**Adapter from a blue CEE plug to a household socket**

**Who and why**
- Campers and small building crews find a blue 16 A CEE coupler on site, but their tools and kettles have Schuko plugs.
- They need one rigid adapter that lives outdoors. 100,000 a year.

**Must fit**
- CEE side, IEC 60309-2, 230 V, 2P+PE, 6 h: shroud 43.5 mm outside, 37.9 inside, 37 deep; pins 5, 5 and 7 mm on a 17.5 mm circle; key 6 x 3 mm beside the earth pin. Earth connects first.
- The coupler's lid hook catches 74 mm behind the shroud's mouth, 24 to 30 mm above the axis.
- Household side, CEE 7/3: well 39 mm across and 17.5 deep, pins at 19 mm, earth strips 32 mm apart.

**Targets**
- 230 V, 16 A, behind a 16 A breaker; terminals rise 45 K at most.
- Closed size within 140 x 75 x 60 mm; mass under 200 g.
- 150 N along the axis, plugging in and pulling out, even if one pin takes it all; 100 N pressed on the socket; 20 N at the edge of the open lid.
- Lid opens at least 90 degrees with 5 N or less, and shuts by itself.
- A 1 mm wire, or a gauge pushed with 20 N into one hole, touches nothing live.
- A plug pulls out with 54 N at most.
- At least 3 mm between live and earth, in air and along surfaces.
- IP44 in the coupler with the lid shut; -25 to +40 °C.

**Cost and making**
- Factory cost 4.50 euros.
- We make moulded wiring accessories. Assembly is by hand, at benches with small presses, and we can't weld plastics.
- A unit that fails its test must open again without damage.

## Design

**1. What the loads and the weather ask**

The 150 N runs from the hand on the body to the coupler's grip on the pins, so every joint between them must carry it. In the worst case one pin takes all of it. The 20 N on the lid is worse than it looks, because the lid is a long lever on a small hinge. Rain can enter at the socket, at any seam of the housing and at the coupler. The coupler seals its own end.

**2. One rigid body in line**

A short lead between a separate plug and socket would take side pulls off the pins. But the shroud (37 mm), the pin terminals (15) and the socket with its terminals (59) already add up to 111 mm. The 29 mm left don't hold two cord grips and a lead. So the adapter is rigid, 122 mm long when shut.

Two half shells would be easy to fill, but their seam would run along both sides and across both ends, and all of it would need sealing. I use a tubular body closed at each end instead: one flat joint at the socket, one round joint at the plug. Filling the hollow with resin would also seal it, but adds about 50 g (33 cm³ at 1.5 g/cm³) to an estimated 163 g. That breaks the mass limit, and the unit would never open again.

**3. Closing the plug end without screws**

Screws here would cost parts and bench time. The plug front turns 41 degrees into the body instead, and three lugs go behind three ledges. At 150 N each lug carries 50 N on about 10 mm², or 5 MPa; if one pin takes it all, the worst lug carries about half, or 8 MPa. Two moulded catches spring into windows and stop it turning back; pressing both in frees it. In a live coupler that would bare the pins' terminals, so only a tool may press the catches in. They lie 0.5 mm inside their windows and let go 1.2 mm further in. A small fingertip, rounded to 2 mm, would follow them through a window of 6.2 x 4.3 mm. The windows are therefore 2.4 mm wide, and there it sinks in only 0.4 mm. Long fingernails are to be tried. A rib in the body lets the lugs enter one way only, so key and lid always line up.

A 38 x 2 mm O-ring is squeezed to 1.6 mm, or 20 percent. The catch windows lie outside it.

**4. Pins that can't move either way**

Each brass pin has a shoulder on the inner face of the 3 mm floor, which takes the pull. A glass-filled cover behind the tails takes the push. With 150 N on one pin and no help from the press fit, the cover levers on the other two pins: its screw sees 150 x 13.1 / 4.4 = 450 N. Over 4.6 mm of full thread that is 11 MPa of shear.

The earth pin is 1 mm longer than the others, so it makes first.

**5. Current paths that can be opened**

Rigid strips can't follow the 41 degree twist. Flexible 2.5 mm² links can, clamped by M3 screws at both ends: 80 mm for the poles, 90 mm for earth. The slack coils inside the body. One 80 mm link loses 0.55 mΩ x 16² = 0.14 W. A contact's neck, which carries all its current, is 4.4 x 0.6 = 2.6 mm².

**6. Contacts on edge**

Leaves running along the plug pin would need about 16 mm of depth. I stand each contact on edge, so its leaves run sideways and it is 8.5 mm deep at the jaws. The jaws stand 2.4 mm apart. A 4.8 mm pin spreads each leaf by 1.2 mm, which gives an estimated 10 N.

Earth is a bronze bow across the well. It touches the plug up to 13.7 mm above the floor, while the live pins meet the contacts' flares only in the last 10 mm. Its rivet and wire terminal are one piece of brass, clamped metal to metal.

**7. A shutter that wants two pins**

Two separate flaps would each open to a single probe. One sliding shutter covers both holes and rests on two rails near its middle. Two pins on its 50 degree ramps push it up to 5.5 mm aside. A single pin tilts it onto teeth, which block it after 0.3 mm. With the spring at 1.8 N and a friction of 0.3, opening takes about 5 N. A steeper ramp would open more easily, but needs more height under the well floor.

**8. The lid and its seal**

A loose rubber ring on the well could be lost or fitted wrongly. A soft collar is moulded onto the housing instead, keyed into three grooves, and its lip meets the lid with 0.15 mm of overlap.

The torsion spring gives about 50 N mm when shut, or 1.6 N at the lip's centre. At 100 degrees the lid's heel meets the housing. There 20 N at the tab, 57 mm from the hinge, becomes about 250 N at the heel, 4.5 mm from it. A 4 mm steel pin spreads that over the two cheeks at 125 / (4 x 1.7) = 18 MPa.

**9. How each piece is made**

- Body, plug front, socket housing, lid: injection-moulded PA6 V0, chosen to be tough; catches and knocks are to be tried at -25 °C. These pieces need draft, cored thick places and side openings that tool slides can reach.
- Contact carrier, rear cover, pin cover: PA6-GF30 V0, stiff near the terminals; straight-pull moulds.
- Shutter: PBT-GF30 V0, which takes up little water, as it passes its teeth by 0.15 mm.
- Collar: TPE moulded over the housing; the outer sleeve leaves first so that the lip can stretch off the core.
- Contacts and bow: 0.6 mm phosphor bronze, stamped, formed and nickel-plated. Inner bend radii are 1.2 mm.
- Socket terminals and earth rivet: cold-headed brass, then drilled and tapped. Heading saves the bar that turning a 6 mm square with a long shank would waste.
- CEE pins: turned from free-cutting brass, knurled, cross-drilled and tapped.
- Hinge pin: cold-headed stainless wire. Springs: coiled stainless wire.
- Gasket: die-cut closed-cell EPDM, 1.2 mm, squeezed to 0.8 by stops on the body.
- Bought: O-ring, six terminal screws, two insert screws, one cover screw, four stainless flange screws, flex and ferrules for the links. The screws into plastic form their own threads, so there are no inserts to buy.

**10. Order at the bench**

1. Press the pins into the plug front; add O-ring, pin cover and its screw; start the terminal screws.
2. Roll the two socket terminals onto their contacts.
3. Lay shutter and spring in the carrier, close it with the socket housing and turn both over.
4. Load the contacts, add the rear cover and drive two screws.
5. Lay the bow in the well, press the earth rivet in from behind and spin its dome. Start the terminal screws.
6. Fit lid spring, lid and hinge pin.
7. Lay on the gasket and clamp the links at the socket.
8. Pass the links through the body, clamp them in the pins, and twist the plug front home.
9. Drive the four flange screws, then test continuity, insulation, shutter and lid.

**11. Check against the brief**

- CEE and household faces, lid hook at 74 mm, earth first: met by the sizes, drawn as the brief gives them but for one: the earth strips stand 29 mm apart at rest, and a plug spreads them. Whether the 32 mm means at rest has to be settled before release. The soft lip stands 6.2 mm above the well's rim, so plugs with a wide grip are to be tried.
- Closed size: met, 122 x 64 x 52 mm over thumb tab and hinge block.
- Mass: estimated 163 g with links; to be weighed.
- 16 A and 45 K: to be tested. The bow narrows to 1.6 mm² at each tip, so earth has 3.1 mm² only when both sides touch. The breaker's fault current must be tried on it.
- 150 N: to be tested. The lugs are lightly loaded; the weak places are the pin cover's screw and the cover itself, which bends at about 150 x 8.75 / 26 = 50 MPa across the screw hole.
- 100 N on the socket: four stops of 11.6 mm² carry it at 2.2 MPa if they share it evenly; to be tested with the well floor.
- 20 N on the lid: the steel pin is safe (125 N x 2.3 mm bends it at 46 MPa, and 304 yields at 205 or more), the plastic heel and cheeks are to be tested.
- Lid: opens 100 degrees, met; 2.2 N at the tab by calculation. It shuts by itself: the spring's 50 N mm beats the lid's weight, under 10 g at 31 mm, or 3 N mm. The spring is highly stressed when open, so its life is to be tested.
- Wire and gauge: to be tested. The shutter would lock at a friction of about 0.46, so dirt is its weak spot: opening must also be tried with sand in the tray.
- Plug withdrawal: (40 + 12) N x 0.3 = 16 N; to be tested.
- 3 mm live to earth: the closest gaps in air that I work out are 4.3 mm, plug pin to bow, and 4.4 mm between terminals. Surface paths are to be tested.
- IP44 and cold: to be tested. The lip is pressed lightly, and with a plug in, the lid only rests on it. For a life outdoors, UV-stabilised grades of PA6 and TPE still have to be chosen.
- Opens again: met down to the wire clamps, by two catches or four screws. The riveted earth terminal shuts in the contacts and the shutter for good. That misses the brief, as the last test can still fail either: before release the earth terminal needs a fixing that comes apart without damage. A common screw from the front doesn't fit: the well leaves 0.7 mm for a head above the bow, and an M3 pan head is 2.4 mm high. A flatter head or a joint behind the rear cover has to be worked out, and the breaker's fault current tried on it. The model still has the rivet.
- Cost: not costed, so the 4.50 euros isn't shown; pieces and bench time have to be priced before release. The twist lock, headed terminals and self-formed threads serve it; six hand-clamped wire ends work against it.

design.py (build123d, millimetres) builds the pieces and their assembly, and ends with product, the parts list, where each made piece names the folder of its shop programs. Its other words: bodies: what moves as one, the first standing still; joins: how the copies of a body hold; joints: a tree, each at 0 in the pose drawn; holds_by: the pair that keeps a setting, or hand, or load; flexible: thin and springy; stops: copies that meet at the end of a range; springs: their two ends; order: each copy with the way it comes from, and how far; show: about six seconds of the product at work; stands: false if it is held, hung or bolted down; mounted: what a wall, door or bench holds; set: formed after fitting; yearly: how many are made in a year; spec: the ratings, loads, sizes and flows of such a product; turn: leaves its place by turning; harnesses: wires and cables with their ends, holds and runs, cut to length. Part 1 of 2:

FILE: design.py
"""CEE to Schuko adapter, 16 A, 230 V. Housing pieces share one frame: z is the axis, 0 the front of the socket flange, +y up."""
from math import acos, atan2, cos, degrees, hypot, pi, radians, sin

from build123d import *


DRAFT = 0.6
BASE = (Align.CENTER, Align.CENTER, Align.MIN)
UPWARD = (Align.CENTER, Align.MIN)

# Flange, gasket and screws
FLANGE, FLANGE_R, FLANGE_T = 50, 4, 3
SCREW_SQUARE, SINK_D, SCREW_HEAD = 38, 7.3, 6.5
SCREW_D, SCREW_L, SCREW_HOLE, PILOT_D, SCREW_BOSS = 3.5, 12, 3.8, 2.8, 7
GASKET_GAP, GASKET_INSET = 0.8, 0.1
GASKET_T, GASKET_HOLE, GASKET_STOP = 1.2, 43.4, 5.4

# Socket face: CEE 7/3 (DIN 49440)
WELL_R, WELL_DEPTH, WELL_FLOOR = 19.5, 17.5, -9.5
HOLE_D, HOLE_X = 5.5, 9.5
GUIDE_X, GUIDE_NOTCH, GUIDE_TOP = 16.9, 5.5, 2.6
WELL_RIM = WELL_FLOOR + WELL_DEPTH
CUP_R, CUP_BACK, WALL_TOP, ROOT_DEEP = 21.6, -12.3, 1.8, 1.5
COLLAR_R, COLLAR_STEP, LIP_R, LIP_IN, LIP_TOP = 23, 6.5, 21.6, 19.8, 14.2
LID_SEAT = LIP_TOP - 0.15  # the lip yields by more than the hinge's play

# Hinge and lid
BLOCK_W, BLOCK_LOW, BLOCK_TOP, BLOCK_FRONT = 24, 23, 37.6, 12.8
NOTCH_W, NOTCH_FLOOR = 20.2, 3.7
LID_R, LID_RIM, LID_EDGE, LID_CROWN, LID_OPEN = 24.5, 11.4, 16.6, 18, 92
THUMB_W, THUMB_L, THUMB_OUT, THUMB_T, SCOOP_FROM = 18, 5, 1.6, 2.7, -17.5
PANEL_W, PANEL_L, PANEL_DEEP = 24, 16, 0.4
ARM_W = 19.6
HINGE_Y, HINGE_Z, HINGE_D, KNUCKLE_R, LID_STOP = 30.7, 8.3, 4, 3.8, 100
HINGE_NECK, HINGE_HEAD, HINGE_HEAD_H, HINGE_L, HINGE_TIGHT = 4.2, 5.6, 1.2, 23.8, 0.08
POCKET_W, POCKET_END = 15.4, 24.8
HEEL = (HINGE_Y + KNUCKLE_R - 0.05, HINGE_Z + 5.2)

# Lid spring: 50 N mm on the shut lid, 2 N at the tab of the open one
COIL_WIRE, COIL_R, COIL_TURNS, COIL_PITCH, COIL_LEG, COIL_PRELOAD = 1, 2.7, 13, 1.05, 7, 70
COIL_SHUT = degrees(acos((HINGE_Y - POCKET_END - COIL_WIRE / 2) / hypot(COIL_R, COIL_LEG)) - atan2(COIL_LEG, COIL_R))
COIL_ANGLE = 360 * COIL_TURNS + COIL_SHUT + LID_OPEN
COIL_L = COIL_PITCH * COIL_ANGLE / 360

# Earth bow and rivet. A strip runs out from its middle: (straight, bend angle, inner radius), then a straight tail
STRIP_T, STRIP_R = 0.6, 1.2
BOW_W, BOW_TIP_W, BOW_TAPER, BOW_SLOT = 5.5, 2.6, (-7, 0), 6.2
BOW_BENDS, BOW_TAIL = [(17.4, 90.5, STRIP_R), (14.7, 147.5, STRIP_R), (1.8, 80, STRIP_R)], 3  # ramps of 32 degrees; 29 apart at rest, 6 N each on a plug
RIVET_HEAD, RIVET_DOME = 3.8, 0.7
BOW_SEAT = WELL_FLOOR - RIVET_DOME - STRIP_T
BOW_BEARS, BOW_ROOM = 15, (19.7, 20.6, 21)  # radii to which the legs may spread: at the floor, the top of the wall and the curl
RIVET_D, RIVET_SPIGOT, RIVET_GRIP, RIVET_TIGHT = 4.2, 2.4, 5, 0.05

# Carrier, cover and their two screws
CARRIER_R, CARRIER_X, CARRIER_WALL, BOSS_R = 20.4, 15.7, 1.4, 3.4
TRAY_FLOOR, TRAY_BACK, COVER_T = -18.6, -20.2, 2
TAPPING_D, TAPPING_PILOT, TAPPING_HOLE, INSERT_SCREW_L = 2.9, 2.3, 3.2, 19
POST_R, POST_END, POSTS = 2.9, TRAY_FLOOR - 0.8, [(10.3, 12.1), (-10.3, -12.1)]

# Shutter
RAIL_X, RAIL_H, WING_ROOF, TOOTH_H = 4.4, 0.5, -11, 0.35
SHUTTER_W, SHUTTER_EDGE, SHUTTER_TRAVEL = 27.8, -HOLE_D / 2, 5.5
RAMP_END, RAMP_H, WING_IN, WING_END = 2.2, 6.2, 5.2, 3.3  # ramps of 50 degrees: a plug opens it with 5 N, or 15 N at a friction of 0.4
TOOTH_Y, SCREEN_Y = WING_END + 0.3, SHUTTER_EDGE - 0.25
SLIDER_W, SLIDER_H, SLIDER_FROM, SLIDER_TO = 11.2, 5.1, -7, 10.4
SPRING_D, SPRING_WIRE, SPRING_COILS, SPRING_FREE = 3.5, 0.3, 10, 14.5
SPRING_FROM, SPRING_TO, SPRING_Z = 5.4, 17, (TRAY_FLOOR + CUP_BACK) / 2

# Contacts: clips that stand on edge, each about the axis of its pin; a leaf presses a pin of 3.8 with 6 N and one of 4.8 with 10 N
CONTACT_FRONT, CONTACT_W, CONTACT_L, CONTACT_GAP, CONTACT_TURN = TRAY_BACK - 0.1, 8.5, 16, 2.4, -15
CONTACT_BASE, CONTACT_LEAN, CONTACT_JAW, JAW_STOP = 5, 13, 6, 3.75
LEAF_L = (CONTACT_BASE / 2 + (STRIP_R + STRIP_T / 2) * (2 * cos(radians(CONTACT_LEAN)) - 1) - (CONTACT_GAP + STRIP_T) / 2) / sin(radians(CONTACT_LEAN))
CONTACT_BENDS = [(CONTACT_BASE / 2, 90 + CONTACT_LEAN, STRIP_R), (LEAF_L, -CONTACT_LEAN, STRIP_R)]
FLARE_W, FLARE_ANGLE, FLARE_L, NECK_W, NECK_L, PAD = 2.5, 40, 0.9, 4.4, 0.4, 6.4
PAD_Y, PAD_BACK = STRIP_T + STRIP_R + NECK_L + PAD / 2 - CONTACT_L, -CONTACT_W - STRIP_R - STRIP_T
POLES = [Rot(0, 0, turn) * Pos(HOLE_X, 0) * Rot(0, 0, CONTACT_TURN) for turn in (180, 0)]
CARRIER_BACK = CONTACT_FRONT + PAD_BACK
COVER_BACK = CARRIER_BACK - COVER_T

# Pillar terminals for 2.5 mm2
TERMINAL_W, TERMINAL_R, TERMINAL_L, TERMINAL_TAP, WIRE_HOLE, WIRE_AT = 6, 0.6, 9, 4.7, 3.2, 4.3
SPIGOT_D, SPIGOT_BORE, ROLL_D, ROLL_H = 3.6, 2.8, 4.8, 0.4
M3, M3_L, FERRULE_D = 3, 6, 2.5
EARTH_FLOOR, EARTH_PLAY = 1, 0.3
EARTH_TOP = CARRIER_BACK - EARTH_FLOOR - EARTH_PLAY
TERMINALS = [at * Rot(0, 0, 180) for at in (*(pole * Pos(0, PAD_Y, CARRIER_BACK) for pole in POLES), Pos(0, 0, EARTH_TOP))]  # the wires leave along x
RIVET_L = BOW_SEAT - EARTH_TOP

# Body
BODY_FRONT, PLATE_T, TAB_TOP, BODY_WALL = -FLANGE_T - GASKET_GAP, 2, 36.6, 2.4
FLARE_END, FLARE_R, WAIST_END, WAIST_R = -21, 23.4, -46.5, 23
GROOVES, GROOVE_R, GROOVE_DEEP = (-27, -34, -41), 2.2, 0.6
SHOULDER_Z, SHOULDER_R, RING_R, RING_FRONT, BODY_END = -53.6, 24.3, 26, -55, -65.5
LUG_W, LUG_TOP, LUG_FRONT, LUG_BACK, LUG_FOOT = 6, 30.3, -30.5, -35.2, -42.5  # the coupler's lid hooks behind it

# Twist lock: three slots in the ring, each with a window beside it
SLOTS, SLOT_W, SLOT_Z = (93, 220, 326), 16, (-63.2, -59.3)
WINDOW_LAG, WINDOW_W, WINDOW_SILL = 36.5, 2.4, -63.6  # too narrow for a fingertip: only a tool presses the catches in
TWIST, RING_IN, LEDGE_R, RIM_R, RIM_IN = 41, 24.3, 23, 22.7, 21.1
LOCK_TAIL, LOCK_NOSE, LOCK_PLAY = -11, 19.3, 0.2  # ends of a lug, in degrees from the middle of its slot
CATCHES, CATCH_TIP, CATCH_T, CATCH_BARB, BARB_ARC = SLOTS[::2], -WINDOW_LAG - 2, 1.4, 1.2, 4
KEY_RIB = (SLOTS[0] + LOCK_NOSE + 2, SLOTS[1] + LOCK_TAIL - TWIST - 2)
SKIRT_R, SKIRT_IN, SEAL_BORE, SEAL_CORD, SEAL_GAP = 20.9, 19.1, 38, 2, 1.6

# Plug face: IEC 60309-2, 16 A, 2P+PE, 6 h
SHROUD_D, SHROUD_IN, SHROUD_L, KEY_W, KEY_H = 43.5, 37.9, 37, 6, 3
NECK_D, BAND_L, PLUG_FLANGE_R, PLUG_FLOOR = 41.6, 7.5, 25.7, -67.5
MOUTH = PLUG_FLOOR - SHROUD_L
PIN_CIRCLE, PIN_SEAT, TAIL_L, TAIL_SCREW, TOWER_H = 17.5, -64.5, 8, 3.5, 9
LIVE, EARTH = dict(d=5, length=36, knurl=6, tail=8), dict(d=7, length=37, knurl=8, tail=10)
PLATE_R, PLATE_THICK, PLATE_HOLE, PLATE_SCREW_L = 14, 2.5, 5.2, 9.5
PLATE_SEAT = PIN_SEAT + TOWER_H + 0.1
PINS = [(LIVE, 150, 180), (LIVE, 30, 0), (EARTH, 270, 270)]  # kind, angle on the circle, way its screw points


def polar(r, angle):
    return r * cos(radians(angle)), r * sin(radians(angle))


def mirrored(half):
    """A symmetric line from its right half."""
    return [(-u, v) for u, v in reversed(half)] + list(half)


def turned(*profile, start=0, arc=360):
    """A profile of (r, z) revolved about z."""
    with BuildPart() as part:
        with BuildSketch(Plane.XZ.rotated((0, 0, start))):
            Polygon(*profile, align=None)
        revolve(axis=Axis.Z, revolution_arc=arc)
    return part.part


def ring(r0, r1, z0, z1, start=0, arc=360):
    return turned((r0, z0), (r1, z0), (r1, z1), (r0, z1), start=start, arc=arc)


def bent_strip(bends, tail, both=True):
    """Side view of a strip that starts on y = 0 and runs toward +x, or both ways."""
    with BuildSketch() as side:
        with BuildLine():
            at, way = Vector(0, STRIP_T / 2), Vector(1, 0)
            for straight, angle, radius in bends:
                if straight:
                    Line(at, at + way * straight)
                bend = JernArc(at + way * straight, way, radius + STRIP_T / 2, angle)
                at, way = bend @ 1, bend % 1
            Line(at, at + way * tail)
        trace(line_width=STRIP_T)
        if both:
            mirror(about=Plane.YZ)
    return side.sketch


def flange_outline(top, inset=0):
    """The square flange with the tab behind the hinge."""
    with BuildSketch() as outline:
        RectangleRounded(FLANGE - 2 * inset, FLANGE - 2 * inset, FLANGE_R - inset)
        RectangleRounded(BLOCK_W - 2 * inset, top, 1.2, align=UPWARD)
    return outline.sketch


def screw_places():
    return GridLocations(SCREW_SQUARE, SCREW_SQUARE, 2, 2)


def both_poles():
    return GridLocations(2 * HOLE_X, 0, 2, 1)


def collar_roots():
    """Three arcs by which the collar is keyed into the flange, clear of the hinge block's root."""
    return [turned((CUP_R, 0), (CUP_R + 1.1, 0), (CUP_R + 1, -ROOT_DEEP), (CUP_R + 0.05, -ROOT_DEEP), start=turn - 30, arc=60) for turn in (0, 180, 270)]


def hinge_bore(side):
    """The pin's shank is tight in the left cheek; it passes freely through the right one, where its knurled neck is tight."""
    r = ((HINGE_NECK if side > 0 else HINGE_D) - HINGE_TIGHT) / 2
    return Plane((0, HINGE_Y, HINGE_Z), z_dir=(side, 0, 0)) * turned((0, NOTCH_W / 2 - 0.5), (r, NOTCH_W / 2 - 0.5), (r, FLANGE), (0, FLANGE))


def make_socket_housing():
    with BuildPart() as housing:
        with BuildSketch(Plane.XY.offset(-FLANGE_T)):
            RectangleRounded(FLANGE, FLANGE, FLANGE_R)
        extrude(amount=FLANGE_T, taper=1)
        fillet(housing.edges().group_by(Axis.Z)[-1], 0.8)
        with screw_places():
            CounterSinkHole(SCREW_HOLE / 2, SINK_D / 2, depth=FLANGE_T, counter_sink_angle=90)
        # Hinge block, notched for the lid's arm
        with BuildPart() as block:
            with BuildSketch(Plane.YZ) as side:
                Polygon((BLOCK_LOW, -FLANGE_T), (BLOCK_TOP, -FLANGE_T), (BLOCK_TOP - 0.2, BLOCK_FRONT), (BLOCK_LOW + 5, BLOCK_FRONT), (BLOCK_LOW + 0.15, 7.4), align=None)
                fillet(side.vertices().group_by(Axis.Y)[-1].sort_by(Axis.X)[-1], 7.5)
            extrude(amount=BLOCK_W, both=True)
            with BuildSketch(Plane.XY.offset(-FLANGE_T)):
                Rectangle(BLOCK_W, 2 * FLANGE)
            extrude(amount=20, taper=DRAFT, mode=Mode.INTERSECT)
            fillet([e for e in block.edges() if abs(e.center().X) > 1 and e.center().Z > 0], 0.6)
            with BuildSketch(Plane.XY.offset(NOTCH_FLOOR)):
                Rectangle(NOTCH_W, 2 * FLANGE)
            extrude(amount=BLOCK_FRONT, taper=-DRAFT, mode=Mode.SUBTRACT)
            Cone(COLLAR_R + 1.2, COLLAR_R + 1.3, NOTCH_FLOOR, align=BASE, mode=Mode.SUBTRACT)
        leg = (COIL_L / 2, HINGE_Y - COIL_R + 0.15)
        with BuildSketch(Plane.XY.offset(-FLANGE_T)):  # cored from behind
            with Locations((0, HINGE_Y)):
                RectangleRounded(NOTCH_W - 1, 8, 1)
        extrude(amount=FLANGE_T + NOTCH_FLOOR - 2, taper=1, mode=Mode.SUBTRACT)
        with Locations((*leg, -0.2)):  # a boss with a blind slot for the spring's leg
            Box(6, 4.4, 2.5, align=BASE)
        with BuildSketch(Plane.XY.offset(NOTCH_FLOOR)):
            with Locations(leg):
                SlotOverall(2.4, COIL_WIRE + 0.3)
        extrude(amount=-2.5, mode=Mode.SUBTRACT)
        add([hinge_bore(1), hinge_bore(-1)], mode=Mode.SUBTRACT)
        # Well
        add(turned((0, CUP_BACK), (CUP_R - 0.1, CUP_BACK), (CUP_R, -FLANGE_T), (CUP_R, WALL_TOP), (0, WALL_TOP)))
        add(collar_roots(), mode=Mode.SUBTRACT)
        with BuildSketch(Plane.XY.offset(WALL_TOP)):  # two notched guides
            Rectangle(2 * GUIDE_X, FLANGE)
            Rectangle(FLANGE, GUIDE_NOTCH)
            Circle(WELL_R, mode=Mode.INTERSECT)
        extrude(amount=WALL_TOP - WELL_FLOOR, dir=(0, 0, -1), taper=DRAFT, mode=Mode.SUBTRACT)
        with BuildSketch(Plane.XY.offset(CUP_BACK)):  # cored from behind
            with GridLocations(2 * CUP_R, GUIDE_NOTCH + 7.5, 2, 2):
                RectangleRounded(6, 4, 0.8)
        extrude(amount=-FLANGE_T - CUP_BACK, taper=DRAFT, mode=Mode.SUBTRACT)
        with BuildPart(mode=Mode.SUBTRACT):  # groove of the earth bow; it falls away toward its ends, so that the bow can spring
            add(turned((0, BOW_SEAT), (BOW_BEARS, BOW_SEAT), (BOW_ROOM[0], BOW_SEAT - 0.3), (BOW_ROOM[1], WALL_TOP), (0, WALL_TOP)))
            with BuildSketch(Plane.XY.offset(WALL_TOP)):
                Rectangle(BOW_SLOT, FLANGE)
            extrude(amount=WALL_TOP - CUP_BACK, dir=(0, 0, -1), taper=DRAFT, mode=Mode.INTERSECT)
        with Locations((0, 0, WELL_FLOOR)):
            Hole(RIVET_D / 2 + 0.05, depth=4)
            with both_poles():
                CounterSinkHole(HOLE_D / 2, HOLE_D / 2 + 0.3, depth=4, counter_sink_angle=90)
        with BuildSketch(Plane.XY.offset(CUP_BACK)):  # room for the shutter's wings
            with Locations(*mirrored([((WING_IN + SHUTTER_W / 2) / 2, SHUTTER_EDGE - 0.9)])):
                RectangleRounded(SHUTTER_W / 2 - WING_IN + 0.8, WING_END - SHUTTER_EDGE + SHUTTER_TRAVEL + 1.1, 0.3, align=UPWARD)
        extrude(amount=WING_ROOF - CUP_BACK, mode=Mode.SUBTRACT)
        with BuildSketch(Plane.XY.offset(WING_ROOF)):  # teeth that catch the shutter when a single pin tilts it
            with Locations(*mirrored([(SHUTTER_W / 2 - 0.5, TOOTH_Y)])):
                Rectangle(2.4, 1.6, align=UPWARD)
        extrude(amount=-TOOTH_H)
        with Locations(*POSTS):  # posts that place the carrier and take its screws
            add(turned((POST_R, CUP_BACK), (POST_R - 0.08, POST_END), (TAPPING_PILOT / 2 + 0.04, POST_END), (TAPPING_PILOT / 2 - 0.04, CUP_BACK)))
    return housing.part


def make_collar():
    with BuildPart() as collar:
        with BuildSketch(Plane.XZ) as section:
            Polygon((CUP_R, 0), (COLLAR_R, 0), (COLLAR_R - 0.5, COLLAR_STEP), (LIP_R, WELL_RIM), (LIP_R - 0.1, LIP_TOP), (LIP_IN + 0.1, LIP_TOP), (LIP_IN, WELL_RIM),
                    (WELL_R + 0.12, WELL_RIM), (WELL_R + 0.05, WALL_TOP), (CUP_R, WALL_TOP), align=None)
            fillet(section.vertices().group_by(Axis.Y)[-1], 0.6)
            fillet([v for v in section.vertices() if v.X > LIP_R - 0.1 and COLLAR_STEP <= v.Y <= WELL_RIM], 2)
        revolve(axis=Axis.Z)
        add(collar_roots())
        with BuildSketch(Plane.XY.offset(WALL_TOP)):  # it covers the tops of the guides
            Circle(WELL_R + 1)
            Rectangle(2 * GUIDE_X + 0.1, FLANGE, mode=Mode.SUBTRACT)
            Rectangle(FLANGE, GUIDE_NOTCH + 0.1, mode=Mode.SUBTRACT)
        extrude(amount=GUIDE_TOP - WALL_TOP)
        with BuildSketch(Plane.YZ):  # room for the earth contacts to spread
            Polygon(*mirrored([(BOW_ROOM[1], WALL_TOP), (BOW_ROOM[2], COLLAR_STEP), (WELL_R, WELL_RIM + 0.4)]), align=None)
        extrude(amount=BOW_SLOT / 2 + 0.05, both=True, mode=Mode.SUBTRACT)
        with screw_places():  # room for the screwdriver
            Cone(4.4, 4.6, LIP_TOP, align=BASE, mode=Mode.SUBTRACT)
    return collar.part


def lid_disc(drop=0):
    """The domed disc, or one whose face lies so much lower."""
    with BuildPart() as disc:
        with BuildSketch(Plane.XZ) as section:
            with BuildLine():
                TangentArc((0, LID_CROWN - drop), (LID_R - 0.15, LID_EDGE - drop), tangent=(1, 0))
                Polyline((LID_R - 0.15, LID_EDGE - drop), (LID_R, LID_RIM), (0, LID_RIM), (0, LID_CROWN - drop))
            make_face()
            fillet(section.vertices().sort_by(Axis.X)[-2], 0.9)
        revolve(axis=Axis.Z)
    return disc.part


def thumb_scoop():
    """The rim rises toward the thumb tab, so that a finger gets under it."""
    with BuildPart() as scoop:
        with BuildSketch(Plane.YZ) as side:
            Polygon((0, 0), (0, LID_RIM), (SCOOP_FROM, LID_RIM), (1.6 - LID_R, LID_EDGE - THUMB_T), (-FLANGE, LID_EDGE - THUMB_T), (-FLANGE, 0), align=None)
            fillet([v for v in side.vertices() if v.X == SCOOP_FROM], 20)
        extrude(amount=FLANGE, both=True)
    return scoop.part


def make_lid():
    """Drawn shut."""
    with BuildPart() as lid:
        add(lid_disc())
        with BuildPart() as thumb:
            with BuildSketch(Plane.XY.offset(LID_EDGE - THUMB_T)) as tab:
                with Locations((0, THUMB_L - LID_R - THUMB_OUT)):
                    Trapezoid(THUMB_W, THUMB_L, 65, rotation=180, align=UPWARD)
                fillet(tab.vertices(), 1)
            extrude(amount=THUMB_T + 0.1, taper=1.5)
            fillet(thumb.edges().group_by(Axis.Z)[-1], 0.6)
        add(thumb_scoop(), mode=Mode.SUBTRACT)
        with BuildPart(mode=Mode.SUBTRACT):  # marking panel
            with BuildSketch(Plane.XY.offset(LID_EDGE)):
                RectangleRounded(PANEL_W, PANEL_L, 0.6)
            extrude(amount=2)
            add(lid_disc(PANEL_DEEP), mode=Mode.SUBTRACT)
        with BuildPart():  # arm; its heel stops on the floor of the notch
            with BuildSketch(Plane.YZ):
                with Locations((HINGE_Y, HINGE_Z)):
                    Circle(KNUCKLE_R - 0.1)
                Polygon((20, LID_RIM), (LID_R, LID_RIM), (HINGE_Y - KNUCKLE_R + 0.1, HINGE_Z), (HINGE_Y + KNUCKLE_R - 0.1, HINGE_Z), HEEL, (LID_R + 0.3, LID_EDGE - 0.05), (20, LID_EDGE + 0.05), align=None)
            extrude(amount=ARM_W, both=True)
            with BuildSketch(Plane.XY.offset(LID_RIM)):
                Rectangle(ARM_W, 2 * FLANGE)
            extrude(amount=10, both=True, taper=DRAFT, mode=Mode.INTERSECT)
        with BuildPart(mode=Mode.SUBTRACT):  # pocket for the spring
            with BuildSketch(Plane.XY):
                with Locations((0, POCKET_END - 0.15)):
                    Rectangle(POCKET_W + 0.3, 15, align=UPWARD)
            extrude(amount=LID_EDGE, taper=DRAFT)
            with BuildSketch(Plane.YZ):
                Polygon((LID_R, 0), (HEEL[0] + 1, 0), (HEEL[0] + 1, HEEL[1] - 2), (LID_R, LID_EDGE - 1.5), align=None)
            extrude(amount=ARM_W, both=True, mode=Mode.INTERSECT)
        # Hollow inside: a flat seat for the collar's lip, between the rim and a ring that dips into the collar
        add(turned((0, LID_RIM), (LID_R - 1.8, LID_RIM), (LID_R - 1.9, LID_SEAT), (LIP_IN - 2, LID_SEAT), (PANEL_W / 2, LIP_TOP + 0.7), (0, LIP_TOP + 1)), mode=Mode.SUBTRACT)
        add(turned((LIP_IN - 2, LID_SEAT), (LIP_IN - 0.8, LID_SEAT), (LIP_IN - 1, LID_SEAT - 1.4), (LIP_IN - 1.9, LID_SEAT - 1.4)))
        with Locations(Plane.YZ * Pos(HINGE_Y, HINGE_Z)):
            Cylinder(HINGE_D / 2 + 0.1, BLOCK_W, mode=Mode.SUBTRACT)
    return lid.part


def hinge_pin_profile():
    """From the tip to the head; the neck under the head is knurled."""
    r, end = HINGE_D / 2, HINGE_L / 2
    return [(0, -end), (r - 0.2, -end), (r, 0.3 - end), (r, NOTCH_W / 2), (HINGE_NECK / 2, NOTCH_W / 2 + 0.2), (HINGE_NECK / 2, end),
            (HINGE_HEAD / 2, end), (HINGE_HEAD / 2, end + HINGE_HEAD_H - 0.4), (HINGE_HEAD / 2 - 0.4, end + HINGE_HEAD_H), (0, end + HINGE_HEAD_H)]


def make_hinge_pin():
    return turned(*hinge_pin_profile())


def make_lid_spring():
    with BuildPart() as spring:
        with BuildLine():
            coil = Helix(COIL_PITCH, COIL_L, COIL_R)
        with BuildSketch(Plane(coil @ 0, z_dir=coil % 0)):
            Circle(COIL_WIRE / 2)
        sweep(is_frenet=True)
        for end, turn, out in ((coil @ 0, 0, -1), (coil @ 1, COIL_ANGLE, 1)):  # straight legs
            with Locations(Pos(end) * Rot(0, 0, turn) * Rot(-90 * out, 0, 0) * Pos(0, 0, -0.1)):
                Cylinder(COIL_WIRE / 2 + 0.02, COIL_LEG + 0.1, align=BASE)
    return spring.part


def make_earth_bow():
    low, high = (z - BOW_SEAT for z in BOW_TAPER)
    with BuildPart() as bow:
        with BuildSketch(Plane.XZ):
            add(bent_strip(BOW_BENDS, BOW_TAIL))
        extrude(amount=BOW_W, both=True)
        with BuildSketch(Plane.YZ):
            Polygon(*mirrored([(BOW_W / 2, -1), (BOW_W / 2, low), (BOW_TIP_W / 2, high), (BOW_TIP_W / 2, WELL_DEPTH + 1)]), align=None)
        extrude(amount=FLANGE, both=True, mode=Mode.INTERSECT)
        Hole(RIVET_SPIGOT / 2 + 0.05)
    return bow.part


def pillar():
    """A square terminal under z = 0, with a cross hole for the wire and a tapped hole for its screw."""
    tapped = TERMINAL_TAP - TERMINAL_L
    with BuildPart() as part:
        with BuildSketch():
            RectangleRounded(TERMINAL_W, TERMINAL_W, TERMINAL_R)
        extrude(amount=-TERMINAL_L)
        add(turned((0, -TERMINAL_L), (M3 / 2, -TERMINAL_L), (M3 / 2, tapped), (1.25, tapped), (1.25, tapped + 0.8), (0, tapped + 1.55)), mode=Mode.SUBTRACT)
        with Locations(Plane.YZ * Pos(0, -WIRE_AT)):
            Cylinder(WIRE_HOLE / 2, 2 * TERMINAL_W, mode=Mode.SUBTRACT)
    return part.part


def make_earth_rivet(set_head=True):
    """The earth terminal and its shank are one piece. The dome is spun over the bow on an orbital riveter and clamps it on the shank's shoulder."""
    seat = RIVET_L + STRIP_T
    with BuildPart() as dome:
        with BuildSketch(Plane.XZ):
            with BuildLine():
                TangentArc((0, seat + RIVET_DOME), (RIVET_HEAD / 2, seat + 0.2), tangent=(1, 0))
                Polyline((RIVET_HEAD / 2, seat + 0.2), (RIVET_HEAD / 2, seat), (0, seat), (0, seat + RIVET_DOME))
            make_face()
        revolve(axis=Axis.Z)
    with BuildPart() as rivet:
        add(pillar())
        add(turned((0, 0), (RIVET_D / 2, 0), (RIVET_D / 2, RIVET_L), (RIVET_SPIGOT / 2, RIVET_L), (RIVET_SPIGOT / 2, seat), (0, seat)))  # knurled where the carrier grips it
        if set_head:
            add(dome.part)
        else:
            with Locations((0, 0, seat)):
                Cylinder(RIVET_SPIGOT / 2, dome.part.volume / (pi * RIVET_SPIGOT ** 2 / 4), align=BASE)
    return rivet.part


def carrier_outline(inset=0):
    with BuildSketch() as outline:
        Circle(CARRIER_R - inset)
        Rectangle(2 * (CARRIER_X - inset), FLANGE, mode=Mode.INTERSECT)
    return outline.sketch


def chamber(wall=0):
    """The room of a contact, or the wall round it. Its narrow end stops the jaws 0.3 beyond the thickest pin."""
    half = CONTACT_BASE / 2 + STRIP_R + STRIP_T + 0.3
    with BuildSketch() as room:
        Polygon(*mirrored([(JAW_STOP + wall, CONTACT_JAW / 2 + 0.4 + wall), (JAW_STOP + wall, PAD_Y + PAD), (half + wall, PAD_Y), (half + wall, -CONTACT_L - 0.3 - wall)])[::-1], align=None)
        fillet(room.vertices().group_by(Axis.Y)[0], STRIP_R + STRIP_T + wall)
        fillet(room.vertices().group_by(Axis.Y)[-1], 0.3 + wall)
    return room.sketch


def make_carrier():
    deep = TRAY_BACK - CARRIER_BACK
    with BuildPart() as carrier:
        with BuildSketch(Plane.XY.offset(TRAY_BACK)):
            add(carrier_outline())
        extrude(amount=CUP_BACK - TRAY_BACK, taper=DRAFT)
        # Tray of the shutter: guide ribs, the spring's seat, the rivet's tube and two rails to rock on
        with BuildSketch(Plane.XY.offset(CUP_BACK)):
            add(carrier_outline(CARRIER_WALL))
            with Locations(*mirrored([(SLIDER_W / 2 + 0.85, WING_END + SHUTTER_TRAVEL + 0.4)])):
                Rectangle(1.2, 10, align=UPWARD, mode=Mode.SUBTRACT)
            with Locations(*mirrored([(SPRING_D / 2 + 0.9, SLIDER_TO + SHUTTER_TRAVEL + 0.05)])):
                Rectangle(1.2, 10, align=UPWARD, mode=Mode.SUBTRACT)
            with Locations((0, SPRING_TO + 0.03)):
                Rectangle(SPRING_D + 1, 10, align=UPWARD, mode=Mode.SUBTRACT)
            with Locations(*mirrored([(SLIDER_W / 2 + 5.4, SCREEN_Y)])):  # a screen before each wing keeps a wire from getting round its edge
                Rectangle(10, 1.2, align=(Align.CENTER, Align.MAX), mode=Mode.SUBTRACT)
        extrude(amount=CUP_BACK - TRAY_FLOOR, dir=(0, 0, -1), taper=DRAFT, mode=Mode.SUBTRACT)
        with Locations((0, 0, TRAY_FLOOR)):
            Cone(BOSS_R, BOSS_R - 0.06, CUP_BACK - TRAY_FLOOR, align=BASE)
            with Locations(*mirrored([(RAIL_X, 3)])):
                Box(1, 20, RAIL_H, align=BASE)
        with BuildSketch(Plane.XY.offset(TRAY_FLOOR)), Locations(*mirrored([(SHUTTER_W / 2 - 1.5, TOOTH_Y)])):  # teeth catch the wing that a single pin presses down
            Rectangle(5, 1.6, align=UPWARD)
        extrude(amount=TOOTH_H)
        # Contact chambers, tied to the rivet's tube; in each a post backs the terminal against the screwdriver
        with BuildSketch(Plane.XY.offset(TRAY_BACK)):
            with Locations(*POLES):
                add(chamber(CARRIER_WALL + 0.1))
            Rectangle(HOLE_X + 1, BOSS_R)
            Circle(BOSS_R)
        extrude(amount=deep, dir=(0, 0, -1), taper=DRAFT)
        with BuildSketch(Plane.XY.offset(CARRIER_BACK)), Locations(*POLES):
            add(chamber())
        extrude(amount=deep, taper=DRAFT, mode=Mode.SUBTRACT)
        with BuildSketch(Plane.XY.offset(TRAY_BACK)), Locations(*POLES), Locations((0, PAD_Y)):
            Circle(SPIGOT_D / 2 + 0.2)
        extrude(amount=deep - STRIP_T - ROLL_H, dir=(0, 0, -1), taper=DRAFT)
        with BuildSketch(Plane.XY.offset(TRAY_BACK)), Locations(*POLES):  # windows for the pins and the flares of the jaws
            Circle(HOLE_D / 2 + 0.1)
            RectangleRounded(2 * JAW_STOP + 0.9, FLARE_W + 0.4, 0.4)
        extrude(amount=TRAY_FLOOR - TRAY_BACK, mode=Mode.SUBTRACT)
        with Locations(*POSTS):  # tubes of the two screws, with seats for the housing's posts
            add(turned((0, TRAY_BACK), (POST_R + 0.4, TRAY_BACK), (POST_R + 0.28, CARRIER_BACK), (0, CARRIER_BACK)))
            add(turned((0, TRAY_FLOOR), (POST_R + 0.05, TRAY_FLOOR), (POST_R, POST_END), (TAPPING_HOLE / 2, POST_END), (TAPPING_HOLE / 2 + 0.12, CARRIER_BACK), (0, CARRIER_BACK)), mode=Mode.SUBTRACT)
        tight = (RIVET_D - RIVET_TIGHT) / 2
        add(turned((0, CUP_BACK), (tight, CUP_BACK), (tight, CUP_BACK - RIVET_GRIP), (tight + 0.1, TRAY_FLOOR), (tight + 0.25, CARRIER_BACK), (0, CARRIER_BACK)), mode=Mode.SUBTRACT)
    return carrier.part


def make_rear_cover():
    with BuildPart() as cover:
        with BuildSketch(Plane.XY.offset(COVER_BACK)):
            add(carrier_outline(0.2))
            with Locations(*POSTS):
                Circle(TAPPING_HOLE / 2, mode=Mode.SUBTRACT)
        extrude(amount=COVER_T)
        with BuildSketch(Plane.XY.offset(COVER_BACK)):
            RectangleRounded(TERMINAL_W + 2.6, TERMINAL_W + 2.6, 1.2)
        extrude(amount=-EARTH_FLOOR)
        # Square seats take the torque of the terminal screws; the earth's has a floor, for over 4 mm of creepage to the contacts
        with Locations(*TERMINALS[:2], TERMINALS[2] * Pos(0, 0, EARTH_PLAY)):
            Box(TERMINAL_W + 0.2, TERMINAL_W + 0.2, TERMINAL_L, align=(Align.CENTER, Align.CENTER, Align.MAX), mode=Mode.SUBTRACT)
        Hole(RIVET_D / 2 + 0.15, depth=FLANGE)
        with BuildSketch(Plane.XY.offset(CARRIER_BACK)), Locations(*POLES), Locations((0, CONTACT_JAW / 2 - 0.7), (0, -CONTACT_JAW / 2)):  # ribs back the leaves against the plug
            Rectangle(2 * JAW_STOP - 0.4, CARRIER_WALL)
        extrude(amount=STRIP_R + STRIP_T - 0.1)
    return cover.part


def make_shutter():
    with BuildPart() as shutter:
        with BuildSketch(Plane.YZ.offset(WING_IN), Plane.YZ.offset(-SHUTTER_W / 2)):  # wings: the plug's pins slide down their ramps
            Polygon((SHUTTER_EDGE, 0), (WING_END, 0), (WING_END - 0.06, RAMP_H), (RAMP_END, RAMP_H), (SHUTTER_EDGE, 0.4), align=None)
        extrude(amount=SHUTTER_W / 2 - WING_IN)
        with BuildSketch():
            with Locations((0, SLIDER_FROM)):
                Rectangle(SLIDER_W, SLIDER_TO - SLIDER_FROM, align=UPWARD)
        extrude(amount=SLIDER_H, taper=DRAFT)
        with BuildSketch():  # forks round the rivet's tube and round the spring
            with Locations((0, BOSS_R - 10)):
                SlotOverall(20, 2 * BOSS_R + 0.4, rotation=90)
            with Locations((0, SPRING_FROM)):
                Rectangle(SPRING_D + 0.4, 10, align=UPWARD)
        extrude(amount=SLIDER_H, taper=-DRAFT, mode=Mode.SUBTRACT)
    return shutter.part


def make_shutter_spring():
    return ring(SPRING_D / 2 - SPRING_WIRE, SPRING_D / 2, 0, SPRING_TO - SPRING_FROM)


def make_contact():  # drawn as it stands without a pin
    with BuildPart() as contact:
        with BuildSketch(Plane((CONTACT_GAP / 2, 0, 0), x_dir=(0, 0, 1), z_dir=(0, 1, 0))):  # flares lead the pin in
            add(bent_strip([(0, FLARE_ANGLE, STRIP_R)], FLARE_L, both=False))
        extrude(amount=FLARE_W / 2, both=True)
        mirror(about=Plane.YZ)
        with BuildSketch(), Locations((0, -CONTACT_L)):  # base, leaves and jaws, which touch the pin along its length
            add(bent_strip(CONTACT_BENDS, CONTACT_JAW))
        extrude(amount=CONTACT_W, dir=(0, 0, -1))
        with BuildSketch(Plane((0, -CONTACT_L, -CONTACT_W), x_dir=(0, 0, -1), z_dir=(1, 0, 0))):  # neck and pad of the terminal
            add(bent_strip([(0, 90, STRIP_R)], NECK_L, both=False))
        extrude(amount=NECK_W / 2, both=True)
        with BuildSketch(Plane.XY.offset(PAD_BACK)), Locations((0, PAD_Y)):
            RectangleRounded(PAD, PAD, 0.6)
            Circle(SPIGOT_D / 2 + 0.05, mode=Mode.SUBTRACT)
        extrude(amount=STRIP_T)
    return contact.part


def make_terminal(set_head=True):  # its tubular spigot is rolled over the contact's pad
    bore, flange = SPIGOT_BORE / 2, ROLL_H * (ROLL_D ** 2 - SPIGOT_BORE ** 2) / (SPIGOT_D ** 2 - SPIGOT_BORE ** 2)
    with BuildPart() as terminal:
        add(pillar())
        add(ring(bore, SPIGOT_D / 2, 0, STRIP_T))
        add(ring(bore, ROLL_D / 2, STRIP_T, STRIP_T + ROLL_H) if set_head else ring(bore, SPIGOT_D / 2, STRIP_T, STRIP_T + flange))
    return terminal.part


def make_gasket():
    with BuildPart() as gasket:
        with BuildSketch():
            add(flange_outline(TAB_TOP, GASKET_INSET))
            Circle(GASKET_HOLE / 2, mode=Mode.SUBTRACT)
            with screw_places():
                Circle(GASKET_STOP / 2 + 0.1, mode=Mode.SUBTRACT)
        extrude(amount=GASKET_T)
    return gasket.part


def flare(inset):
    """From the square flange to the round waist."""
    with BuildPart() as part:
        with BuildSketch(Plane.XY.offset(BODY_FRONT - PLATE_T)):
            RectangleRounded(FLANGE - 2 * inset, FLANGE - 2 * inset, FLANGE_R - inset / 2)
        with BuildSketch(Plane.XY.offset(FLARE_END)):
            with BuildLine():
                for k in range(4):
                    CenterArc((0, 0), FLARE_R - inset, 90 * k - 33, 66)
                    CenterArc((0, 0), FLARE_R - inset, 90 * k + 33, 24)
            make_face()
        loft(ruled=True)
    return part.part


def make_body():
    bore = FLARE_R - BODY_WALL
    with BuildPart() as body:
        # Waist and ring; inside the ring a skirt presses on the joint seal
        with BuildSketch(Plane.XZ) as section:
            Polygon((bore, FLARE_END), (FLARE_R, FLARE_END), (WAIST_R, WAIST_END), (WAIST_R - GROOVE_DEEP, WAIST_END - 1), (SHOULDER_R, SHOULDER_Z), (RING_R, RING_FRONT), (RING_R, BODY_END),
                    (RING_IN + 0.07, BODY_END), (RING_IN, SLOT_Z[1]), (LEDGE_R - 0.05, SLOT_Z[1]), (LEDGE_R - 0.1, RING_FRONT), (SKIRT_R + 0.1, RING_FRONT),
                    (SKIRT_R, BODY_END + SEAL_GAP), (SKIRT_IN, BODY_END + SEAL_GAP), (SKIRT_IN + 0.1, RING_FRONT), (bore - 0.35, SHOULDER_Z + 2), align=None)
            fillet([v for v in section.vertices() if v.X == RING_R and v.Y == RING_FRONT], 2.5)
            for z in GROOVES:
                surface = FLARE_R + (WAIST_R - FLARE_R) * (z - FLARE_END) / (WAIST_END - FLARE_END)
                with Locations((surface + GROOVE_R - GROOVE_DEEP, z)):
                    Circle(GROOVE_R, mode=Mode.SUBTRACT)
        revolve(axis=Axis.Z)
        # Flange and flare, hollow between four screw bosses
        with BuildPart():
            add(flare(0))
            with BuildSketch(Plane.XY.offset(BODY_FRONT)):
                add(flange_outline(TAB_TOP))
            extrude(amount=-PLATE_T)
            with BuildSketch(Plane.XZ.offset(0.3 - TAB_TOP)):  # draft on the back of the tab
                with Locations((0, BODY_FRONT - PLATE_T)):
                    Polygon((0.2 - BLOCK_W / 2, 0.1), (0.2 - BLOCK_W / 2, 0), (0, -0.15), (BLOCK_W / 2 - 0.2, 0), (BLOCK_W / 2 - 0.2, 0.1), align=None)
            extrude(amount=TAB_TOP - FLARE_R)
            with BuildPart(mode=Mode.SUBTRACT) as hollow:
                add(flare(BODY_WALL))
                extrude(hollow.faces().sort_by(Axis.Z)[-1], amount=PLATE_T)
                with BuildSketch(Plane.XY.offset(BODY_FRONT)):
                    with PolarLocations(hypot(SCREW_SQUARE, SCREW_SQUARE) / 2 + 5, 4, 45):
                        SlotCenterToCenter(10, SCREW_BOSS)
                extrude(amount=BODY_FRONT - FLARE_END, dir=(0, 0, -1), taper=-DRAFT, mode=Mode.SUBTRACT)
        with screw_places():  # blind pilot holes; the screws draw the socket flange down onto their collars
            add(ring(PILOT_D / 2, GASKET_STOP / 2, BODY_FRONT, -FLANGE_T))
            add(turned((0, -FLANGE_T), (SCREW_HOLE / 2, -FLANGE_T), (PILOT_D / 2, BODY_FRONT), (PILOT_D / 2 - 0.07, 0.6 - SCREW_L), (0.7, -SCREW_L - 1), (0, -SCREW_L - 1)), mode=Mode.SUBTRACT)
        # Lug with its brace, cored from both sides
        with BuildPart() as lug:
            with BuildSketch(Plane.YZ):
                Polygon((WAIST_R - 1, LUG_FRONT), (WAIST_R - 1, LUG_FOOT), (LUG_TOP, LUG_BACK), (LUG_TOP, LUG_FRONT), align=None)
            extrude(amount=LUG_W / 2, both=True)
            fillet([e for e in lug.edges() if e.center().Y > WAIST_R], 0.4)
            with BuildSketch(Plane.YZ.offset(0.8), Plane.YZ.offset(-LUG_W - 0.8)):
                Polygon((FLARE_R, LUG_FRONT - 1.8), (FLARE_R, LUG_FOOT + 3), (LUG_TOP - 1.8, LUG_BACK + 1.3), (LUG_TOP - 1.8, LUG_FRONT - 1.8), align=None)
            extrude(amount=LUG_W, dir=(1, 0, 0), mode=Mode.SUBTRACT)
        # Twist lock: at each slot a ledge, an end stop and a window for the catch
        for angle in SLOTS:
            with BuildPart():
                with Locations(Rot(0, 0, angle) * Pos(RING_R, 0.65, BODY_END)):
                    Box(10, SLOT_W + 1.3, SLOT_Z[1] - BODY_END, align=BASE)
                add(turned((LEDGE_R + 0.07, BODY_END), (RING_R - 1, BODY_END), (RING_R - 1, SLOT_Z[1]), (LEDGE_R, SLOT_Z[1])), mode=Mode.INTERSECT)
            for turn, width, sill in ((angle, SLOT_W, SLOT_Z[0]), (angle - WINDOW_LAG, WINDOW_W, WINDOW_SILL)):
                with BuildPart(mode=Mode.SUBTRACT):
                    with Locations(Rot(0, 0, turn) * Pos(RING_R, 0, sill)):
                        Box(10, width, SLOT_Z[1] - sill, align=BASE)
                    add(ring(SKIRT_R + 1, RING_R + 1, sill, SLOT_Z[1]), mode=Mode.INTERSECT)
        # A rib leaves one gap only as wide as the lug without a catch, so that the plug front enters one way
        add(turned((LEDGE_R + 0.07, BODY_END), (RING_R - 1, BODY_END), (RING_R - 1, SLOT_Z[1]), (LEDGE_R, SLOT_Z[1]), start=KEY_RIB[0], arc=KEY_RIB[1] - KEY_RIB[0]))
    return body.part


def pin_place(angle, way):
    return Pos(*polar(PIN_CIRCLE / 2, angle), PIN_SEAT) * Rot(0, 0, way)


def make_plug_front():
    top, lug_r = SLOT_Z[1] - 0.3, RING_IN - 0.2
    with BuildPart() as plug:
        # Shroud with its band, floor, flange, seal groove and rim
        with BuildSketch(Plane.XZ) as section:
            Polygon((0, PLUG_FLOOR), (SHROUD_IN / 2, PLUG_FLOOR), (SHROUD_IN / 2 + 0.35, MOUTH), (SHROUD_D / 2, MOUTH), (SHROUD_D / 2, MOUTH + BAND_L),
                    (NECK_D / 2, MOUTH + BAND_L + 0.3), (NECK_D / 2, PLUG_FLOOR), (PLUG_FLANGE_R, PLUG_FLOOR + 0.2), (PLUG_FLANGE_R, BODY_END - LOCK_PLAY), (RIM_R, BODY_END - LOCK_PLAY), (RIM_R, SLOT_Z[0]), (RIM_R - 0.05, top),
                    (RIM_IN + 0.07, top), (RIM_IN, BODY_END), (SEAL_BORE / 2 - 0.3, BODY_END), (SEAL_BORE / 2 - 0.3, PIN_SEAT), (0, PIN_SEAT), align=None)
            chamfer(section.vertices().group_by(Axis.Y)[0], 0.4)
        revolve(axis=Axis.Z)
        with BuildSketch(Plane.XY.offset(MOUTH)):  # key, cored from the mouth
            with Locations((0, -SHROUD_D / 2 - KEY_H)):
                RectangleRounded(KEY_W, KEY_H + 1.5, 0.8, align=UPWARD)
        extrude(amount=BAND_L)
        with BuildSketch(Plane.XY.offset(MOUTH)):
            with Locations((0, -SHROUD_D / 2 - KEY_H + 1.5)):
                Rectangle(KEY_W - 3, KEY_H - 0.8, align=UPWARD)
        extrude(amount=BAND_L - 1.5, taper=DRAFT, mode=Mode.SUBTRACT)
        # Twist-lock lugs; a ramp under each nose draws the seal tight
        for angle in SLOTS:
            with BuildPart():
                add(turned((RIM_R - 0.5, SLOT_Z[0]), (lug_r, SLOT_Z[0]), (lug_r - 0.1, top), (RIM_R - 0.5, top), start=angle + LOCK_TAIL, arc=LOCK_NOSE - LOCK_TAIL))
                with Locations(Rot(0, 0, angle + LOCK_NOSE) * Pos(RIM_R, 0, SLOT_Z[0]) * Rot(15, 0, 0)):
                    Box(4, 6, 1, mode=Mode.SUBTRACT)
        # Two catches spring from the tails of lugs and butt against the sides of their windows; both must be pressed in to undo the lock
        arm = LOCK_TAIL - CATCH_TIP
        for angle in CATCHES:
            tip = angle + CATCH_TIP
            add(ring(RIM_IN - 0.5, RIM_R + 0.1, PIN_SEAT, top, tip - 2, arm + 2), mode=Mode.SUBTRACT)
            add(turned((lug_r - CATCH_T, SLOT_Z[0]), (lug_r, SLOT_Z[0]), (lug_r - 0.1, top), (lug_r - CATCH_T + 0.05, top), start=tip, arc=arm))
            add(turned((lug_r - 0.5, SLOT_Z[0]), (RING_IN + CATCH_BARB, SLOT_Z[0]), (RING_IN + CATCH_BARB, top - 1.6), (lug_r - 0.1, top), (lug_r - 0.5, top), start=tip, arc=BARB_ARC))
        # Terminal towers, round the boss of the pin cover's screw, grip the tails and keep the pins square; they and the rim are open toward the screws
        with Locations((0, 0, PIN_SEAT)):
            add(turned((0, 0), (3.6, 0), (3.5, TOWER_H), (TAPPING_PILOT / 2 + 0.04, TOWER_H), (TAPPING_PILOT / 2 - 0.04, 0.5), (0, 0.5)))
        for pin, angle, way in PINS:
            r = pin["tail"] / 2 - 0.04
            with Locations(pin_place(angle, way)):
                add(turned((r, 0), (r + 1.6, 0), (r + 1.45, TOWER_H), (r + 0.15, TOWER_H), (r, TAIL_L - 1)))
                Hole(pin["knurl"] / 2 - 0.04, depth=4)
            with BuildSketch(Plane(pin_place(angle, way))):
                with Locations((RING_R / 2, 0)):
                    Rectangle(RING_R, 6.2)
            extrude(amount=TOWER_H, taper=-DRAFT, mode=Mode.SUBTRACT)
    return plug.part


def make_pin_cover():  # it bears on the pins' tails against the push of the coupler, and funnels the wires into them
    top, bore = PLATE_SEAT + PLATE_THICK, PLATE_HOLE / 2
    with BuildPart() as cover:
        add(ring(TAPPING_HOLE / 2, PLATE_R, PLATE_SEAT, top))
        for pin, angle, _ in PINS:
            with Locations(polar(PIN_CIRCLE / 2, angle)):
                add(ring(bore, pin["tail"] / 2 - 0.1, PIN_SEAT + TAIL_L, PLATE_SEAT))
                add(turned((0, PLATE_SEAT), (bore, PLATE_SEAT), (bore + 0.4, top), (0, top)), mode=Mode.SUBTRACT)
    return cover.part


def contact_pin(d, length, knurl, tail):
    """A CEE pin, its shoulder on z = 0: round tip, knurled seat, bored tail with a tapped cross hole."""
    seat, bore = PLUG_FLOOR - PIN_SEAT, WIRE_HOLE / 2
    with BuildPart() as pin:
        with BuildSketch(Plane.XZ) as section:
            Polygon((0, seat - length), (d / 2, seat - length), (d / 2, seat), (knurl / 2, seat + 0.8), (knurl / 2, 0), (tail / 2, 0), (tail / 2, TAIL_L - 0.3),
                    (tail / 2 - 0.3, TAIL_L), (bore + 0.5, TAIL_L), (bore, TAIL_L - 0.5), (bore, 0.45), (0, -0.5), align=None)
            fillet(section.vertices().group_by(Axis.Y)[0].sort_by(Axis.X)[-1], d * 0.3)
        revolve(axis=Axis.Z)
        with Locations(Plane.YZ * Pos(0, TAIL_SCREW)):
            Cylinder(M3 / 2, tail, align=BASE, mode=Mode.SUBTRACT)
    return pin.part


def make_live_pin():
    return contact_pin(**LIVE)


def make_earth_pin():
    return contact_pin(**EARTH)


def make_joint_seal():
    with BuildPart() as seal:
        Torus((SEAL_BORE + SEAL_CORD) / 2, SEAL_CORD / 2)
    return seal.part


def cross_recess(top, reach, deep):
    with BuildPart() as cross:
        for plane in (Plane.XZ, Plane.YZ):
            with BuildSketch(plane):
                Polygon(*mirrored([(0.6, top - deep), (reach, top)]), align=None)
            extrude(amount=0.45, both=True)
        with Locations((0, 0, top - deep)):
            Cone(0.4, reach / 2, deep, align=BASE)
    return cross.part


def make_flange_screw():
    with BuildPart() as screw:
        add(turned((0, 0), (0, -SCREW_L), (0.7, -SCREW_L), (SCREW_D / 2, 1.6 - SCREW_L), (SCREW_D / 2, (SCREW_D - SCREW_HEAD) / 2), (SCREW_HEAD / 2, 0)))
        add(cross_recess(0, 2.2, 2), mode=Mode.SUBTRACT)
    return screw.part


def pan_screw(d, length, head, tip, point_l):
    with BuildPart() as screw:
        add(turned((0, 2.4), (0, -length), (tip / 2, -length), (d / 2, point_l - length), (d / 2, 0), (head / 2, 0), (head / 2, 1.1), (2.4, 1.9), (1.6, 2.4)))
        add(cross_recess(2.4, 1.5, 1.6), mode=Mode.SUBTRACT)
    return screw.part


def make_terminal_screw():  # ISO 7045
    return pan_screw(M3, M3_L, 5.6, 2.3, 0.35)


def make_insert_screw():  # thread-forming
    return pan_screw(TAPPING_D, INSERT_SCREW_L, 5.5, 0.6, 2.3)


def make_cover_screw():  # thread-forming
    return pan_screw(TAPPING_D, PLATE_SCREW_L, 5.5, 0.6, 2.3)

FRAME = Location((0, 0, RING_R), (90, 0, 0))
LID_PLACE = FRAME * Pos(0, HINGE_Y, HINGE_Z) * Rot(-LID_OPEN, 0, 0) * Pos(0, -HINGE_Y, -HINGE_Z)
COIL_PLACE = FRAME * Plane((COIL_L / 2, HINGE_Y, HINGE_Z), x_dir=(0, -1, 0), z_dir=(-1, 0, 0)).location
PIN_PLACES = [FRAME * pin_place(angle, way) for _, angle, way in PINS]
TERMINAL_PLACES = [FRAME * at for at in TERMINALS]
SCREW_SINK = (SINK_D - SCREW_HEAD) / 2

if __name__ == "__main__":
    flange_screw, terminal_screw, insert_screw = make_flange_screw(), make_terminal_screw(), make_insert_screw()
    terminal, contact, live_pin = make_terminal(), make_contact(), make_live_pin()
    assembly = Compound(children=[
        FRAME * make_socket_housing(),  # Socket housing-1
        FRAME * make_collar(),  # Collar-1
        LID_PLACE * make_lid(),  # Lid-1
        FRAME * Pos(0, HINGE_Y, HINGE_Z) * Rot(0, 90, 0) * make_hinge_pin(),  # Hinge pin-1
        COIL_PLACE * make_lid_spring(),  # Lid spring-1
        FRAME * Pos(0, 0, BOW_SEAT) * Rot(0, 0, 90) * make_earth_bow(),  # Earth bow-1
        TERMINAL_PLACES[2] * make_earth_rivet(),  # Earth rivet-1
        FRAME * make_carrier(),  # Contact carrier-1
        FRAME * make_rear_cover(),  # Rear cover-1
        FRAME * Pos(0, 0, TRAY_FLOOR + RAIL_H) * make_shutter(),  # Shutter-1
        FRAME * Pos(0, SPRING_FROM, SPRING_Z) * Rot(-90, 0, 0) * make_shutter_spring(),  # Shutter spring-1
        *[FRAME * Pos(*at, COVER_BACK) * Rot(180, 0, 0) * insert_screw for at in POSTS],  # Insert screw
        *[FRAME * pole * Pos(0, 0, CONTACT_FRONT) * contact for pole in POLES],  # Socket contact
        *[place * terminal for place in TERMINAL_PLACES[:2]],  # Socket terminal
        *[place * Pos(0, 0, WIRE_HOLE / 2 - WIRE_AT - FERRULE_D - M3_L) * Rot(180, 0, 0) * terminal_screw for place in TERMINAL_PLACES],  # Terminal screw
        FRAME * Pos(0, 0, BODY_FRONT + (GASKET_GAP - GASKET_T) / 2) * make_gasket(),  # Gasket-1
        FRAME * make_body(),  # Body-1
        *[FRAME * at * Pos(0, 0, -SCREW_SINK) * Rot(0, 0, turn) * flange_screw for at, turn in zip(screw_places(), (65, 28, 40, 10))],  # Flange screw
        FRAME * make_plug_front(),  # Plug front-1
        FRAME * Pos(0, 0, BODY_END + SEAL_GAP / 2) * make_joint_seal(),  # Joint seal-1
        *[place * live_pin for place in PIN_PLACES[:2]],  # Live pin
        PIN_PLACES[2] * make_earth_pin(),  # Earth pin-1
        FRAME * make_pin_cover(),  # Pin cover-1
        FRAME * Pos(0, 0, PLATE_SEAT + PLATE_THICK) * make_cover_screw(),  # Cover screw-1
        *[place * Pos(FERRULE_D - WIRE_HOLE / 2 + M3_L, 0, TAIL_SCREW) * Rot(0, 90, 0) * terminal_screw for place in PIN_PLACES],  # Terminal screw
    ])


def point(place, *at):
    return list((place * Pos(*at)).position)


def way(place, *along):
    return list((place * Pos(*along)).position - place.position)


FRONT, REAR, UP = [0, -1, 0], [0, 1, 0], [0, 0, 1]
BLUE = "#1f7ccb plastic"
# Net, colour, socket terminal, pin, free length, and the (radius, angle, z) along which the slack is coiled
CORES = [("L", "brown", "Socket terminal-1", "Live pin-1", 80, [(16, 350, -36), (19, 320, -38), (19, 290, -39), (17, 255, -39), (12, 220, -40), (9, 170, -44)]),
         ("N", "blue", "Socket terminal-2", "Live pin-2", 80, [(18, 200, -41), (17, 180, -49), (15, 140, -48), (17, 115, -42), (13, 80, -38), (10, 40, -43)]),
         ("PE", "green-yellow", "Earth rivet-1", "Earth pin-1", 90, [(16, 170, -40), (19, 150, -48), (19, 115, -51), (19, 80, -48), (16, 50, -42), (9, 10, -38), (7, 290, -43)])]


def link_wire(k, net, colour, terminal, pin, length, lead):
    """From a socket terminal round the inside of the body into the tail of its pin: long enough to be clamped with the plug front held well off."""
    return {"name": f"{net} link", "after": "Gasket-1",
            "ends": {"socket": {"on": terminal, "by": "ferrule", "at": point(TERMINAL_PLACES[k], TERMINAL_W / 2, 0, -WIRE_AT), "out": way(TERMINAL_PLACES[k], 1, 0, 0)},
                     "pin": {"on": pin, "by": "ferrule", "at": point(PIN_PLACES[k], 0, 0, TAIL_L), "out": FRONT}},
            "runs": [["socket", length, *(point(FRAME, *polar(r, angle), z) for r, angle, z in lead), "pin"]],
            "wires": [[net, "socket.1", "pin.1", f"2.5 mm2 flex {colour}", 16 if net != "PE" else 0]]}


product = {
    "name": "CEE to Schuko adapter",
    "yearly": 100000,
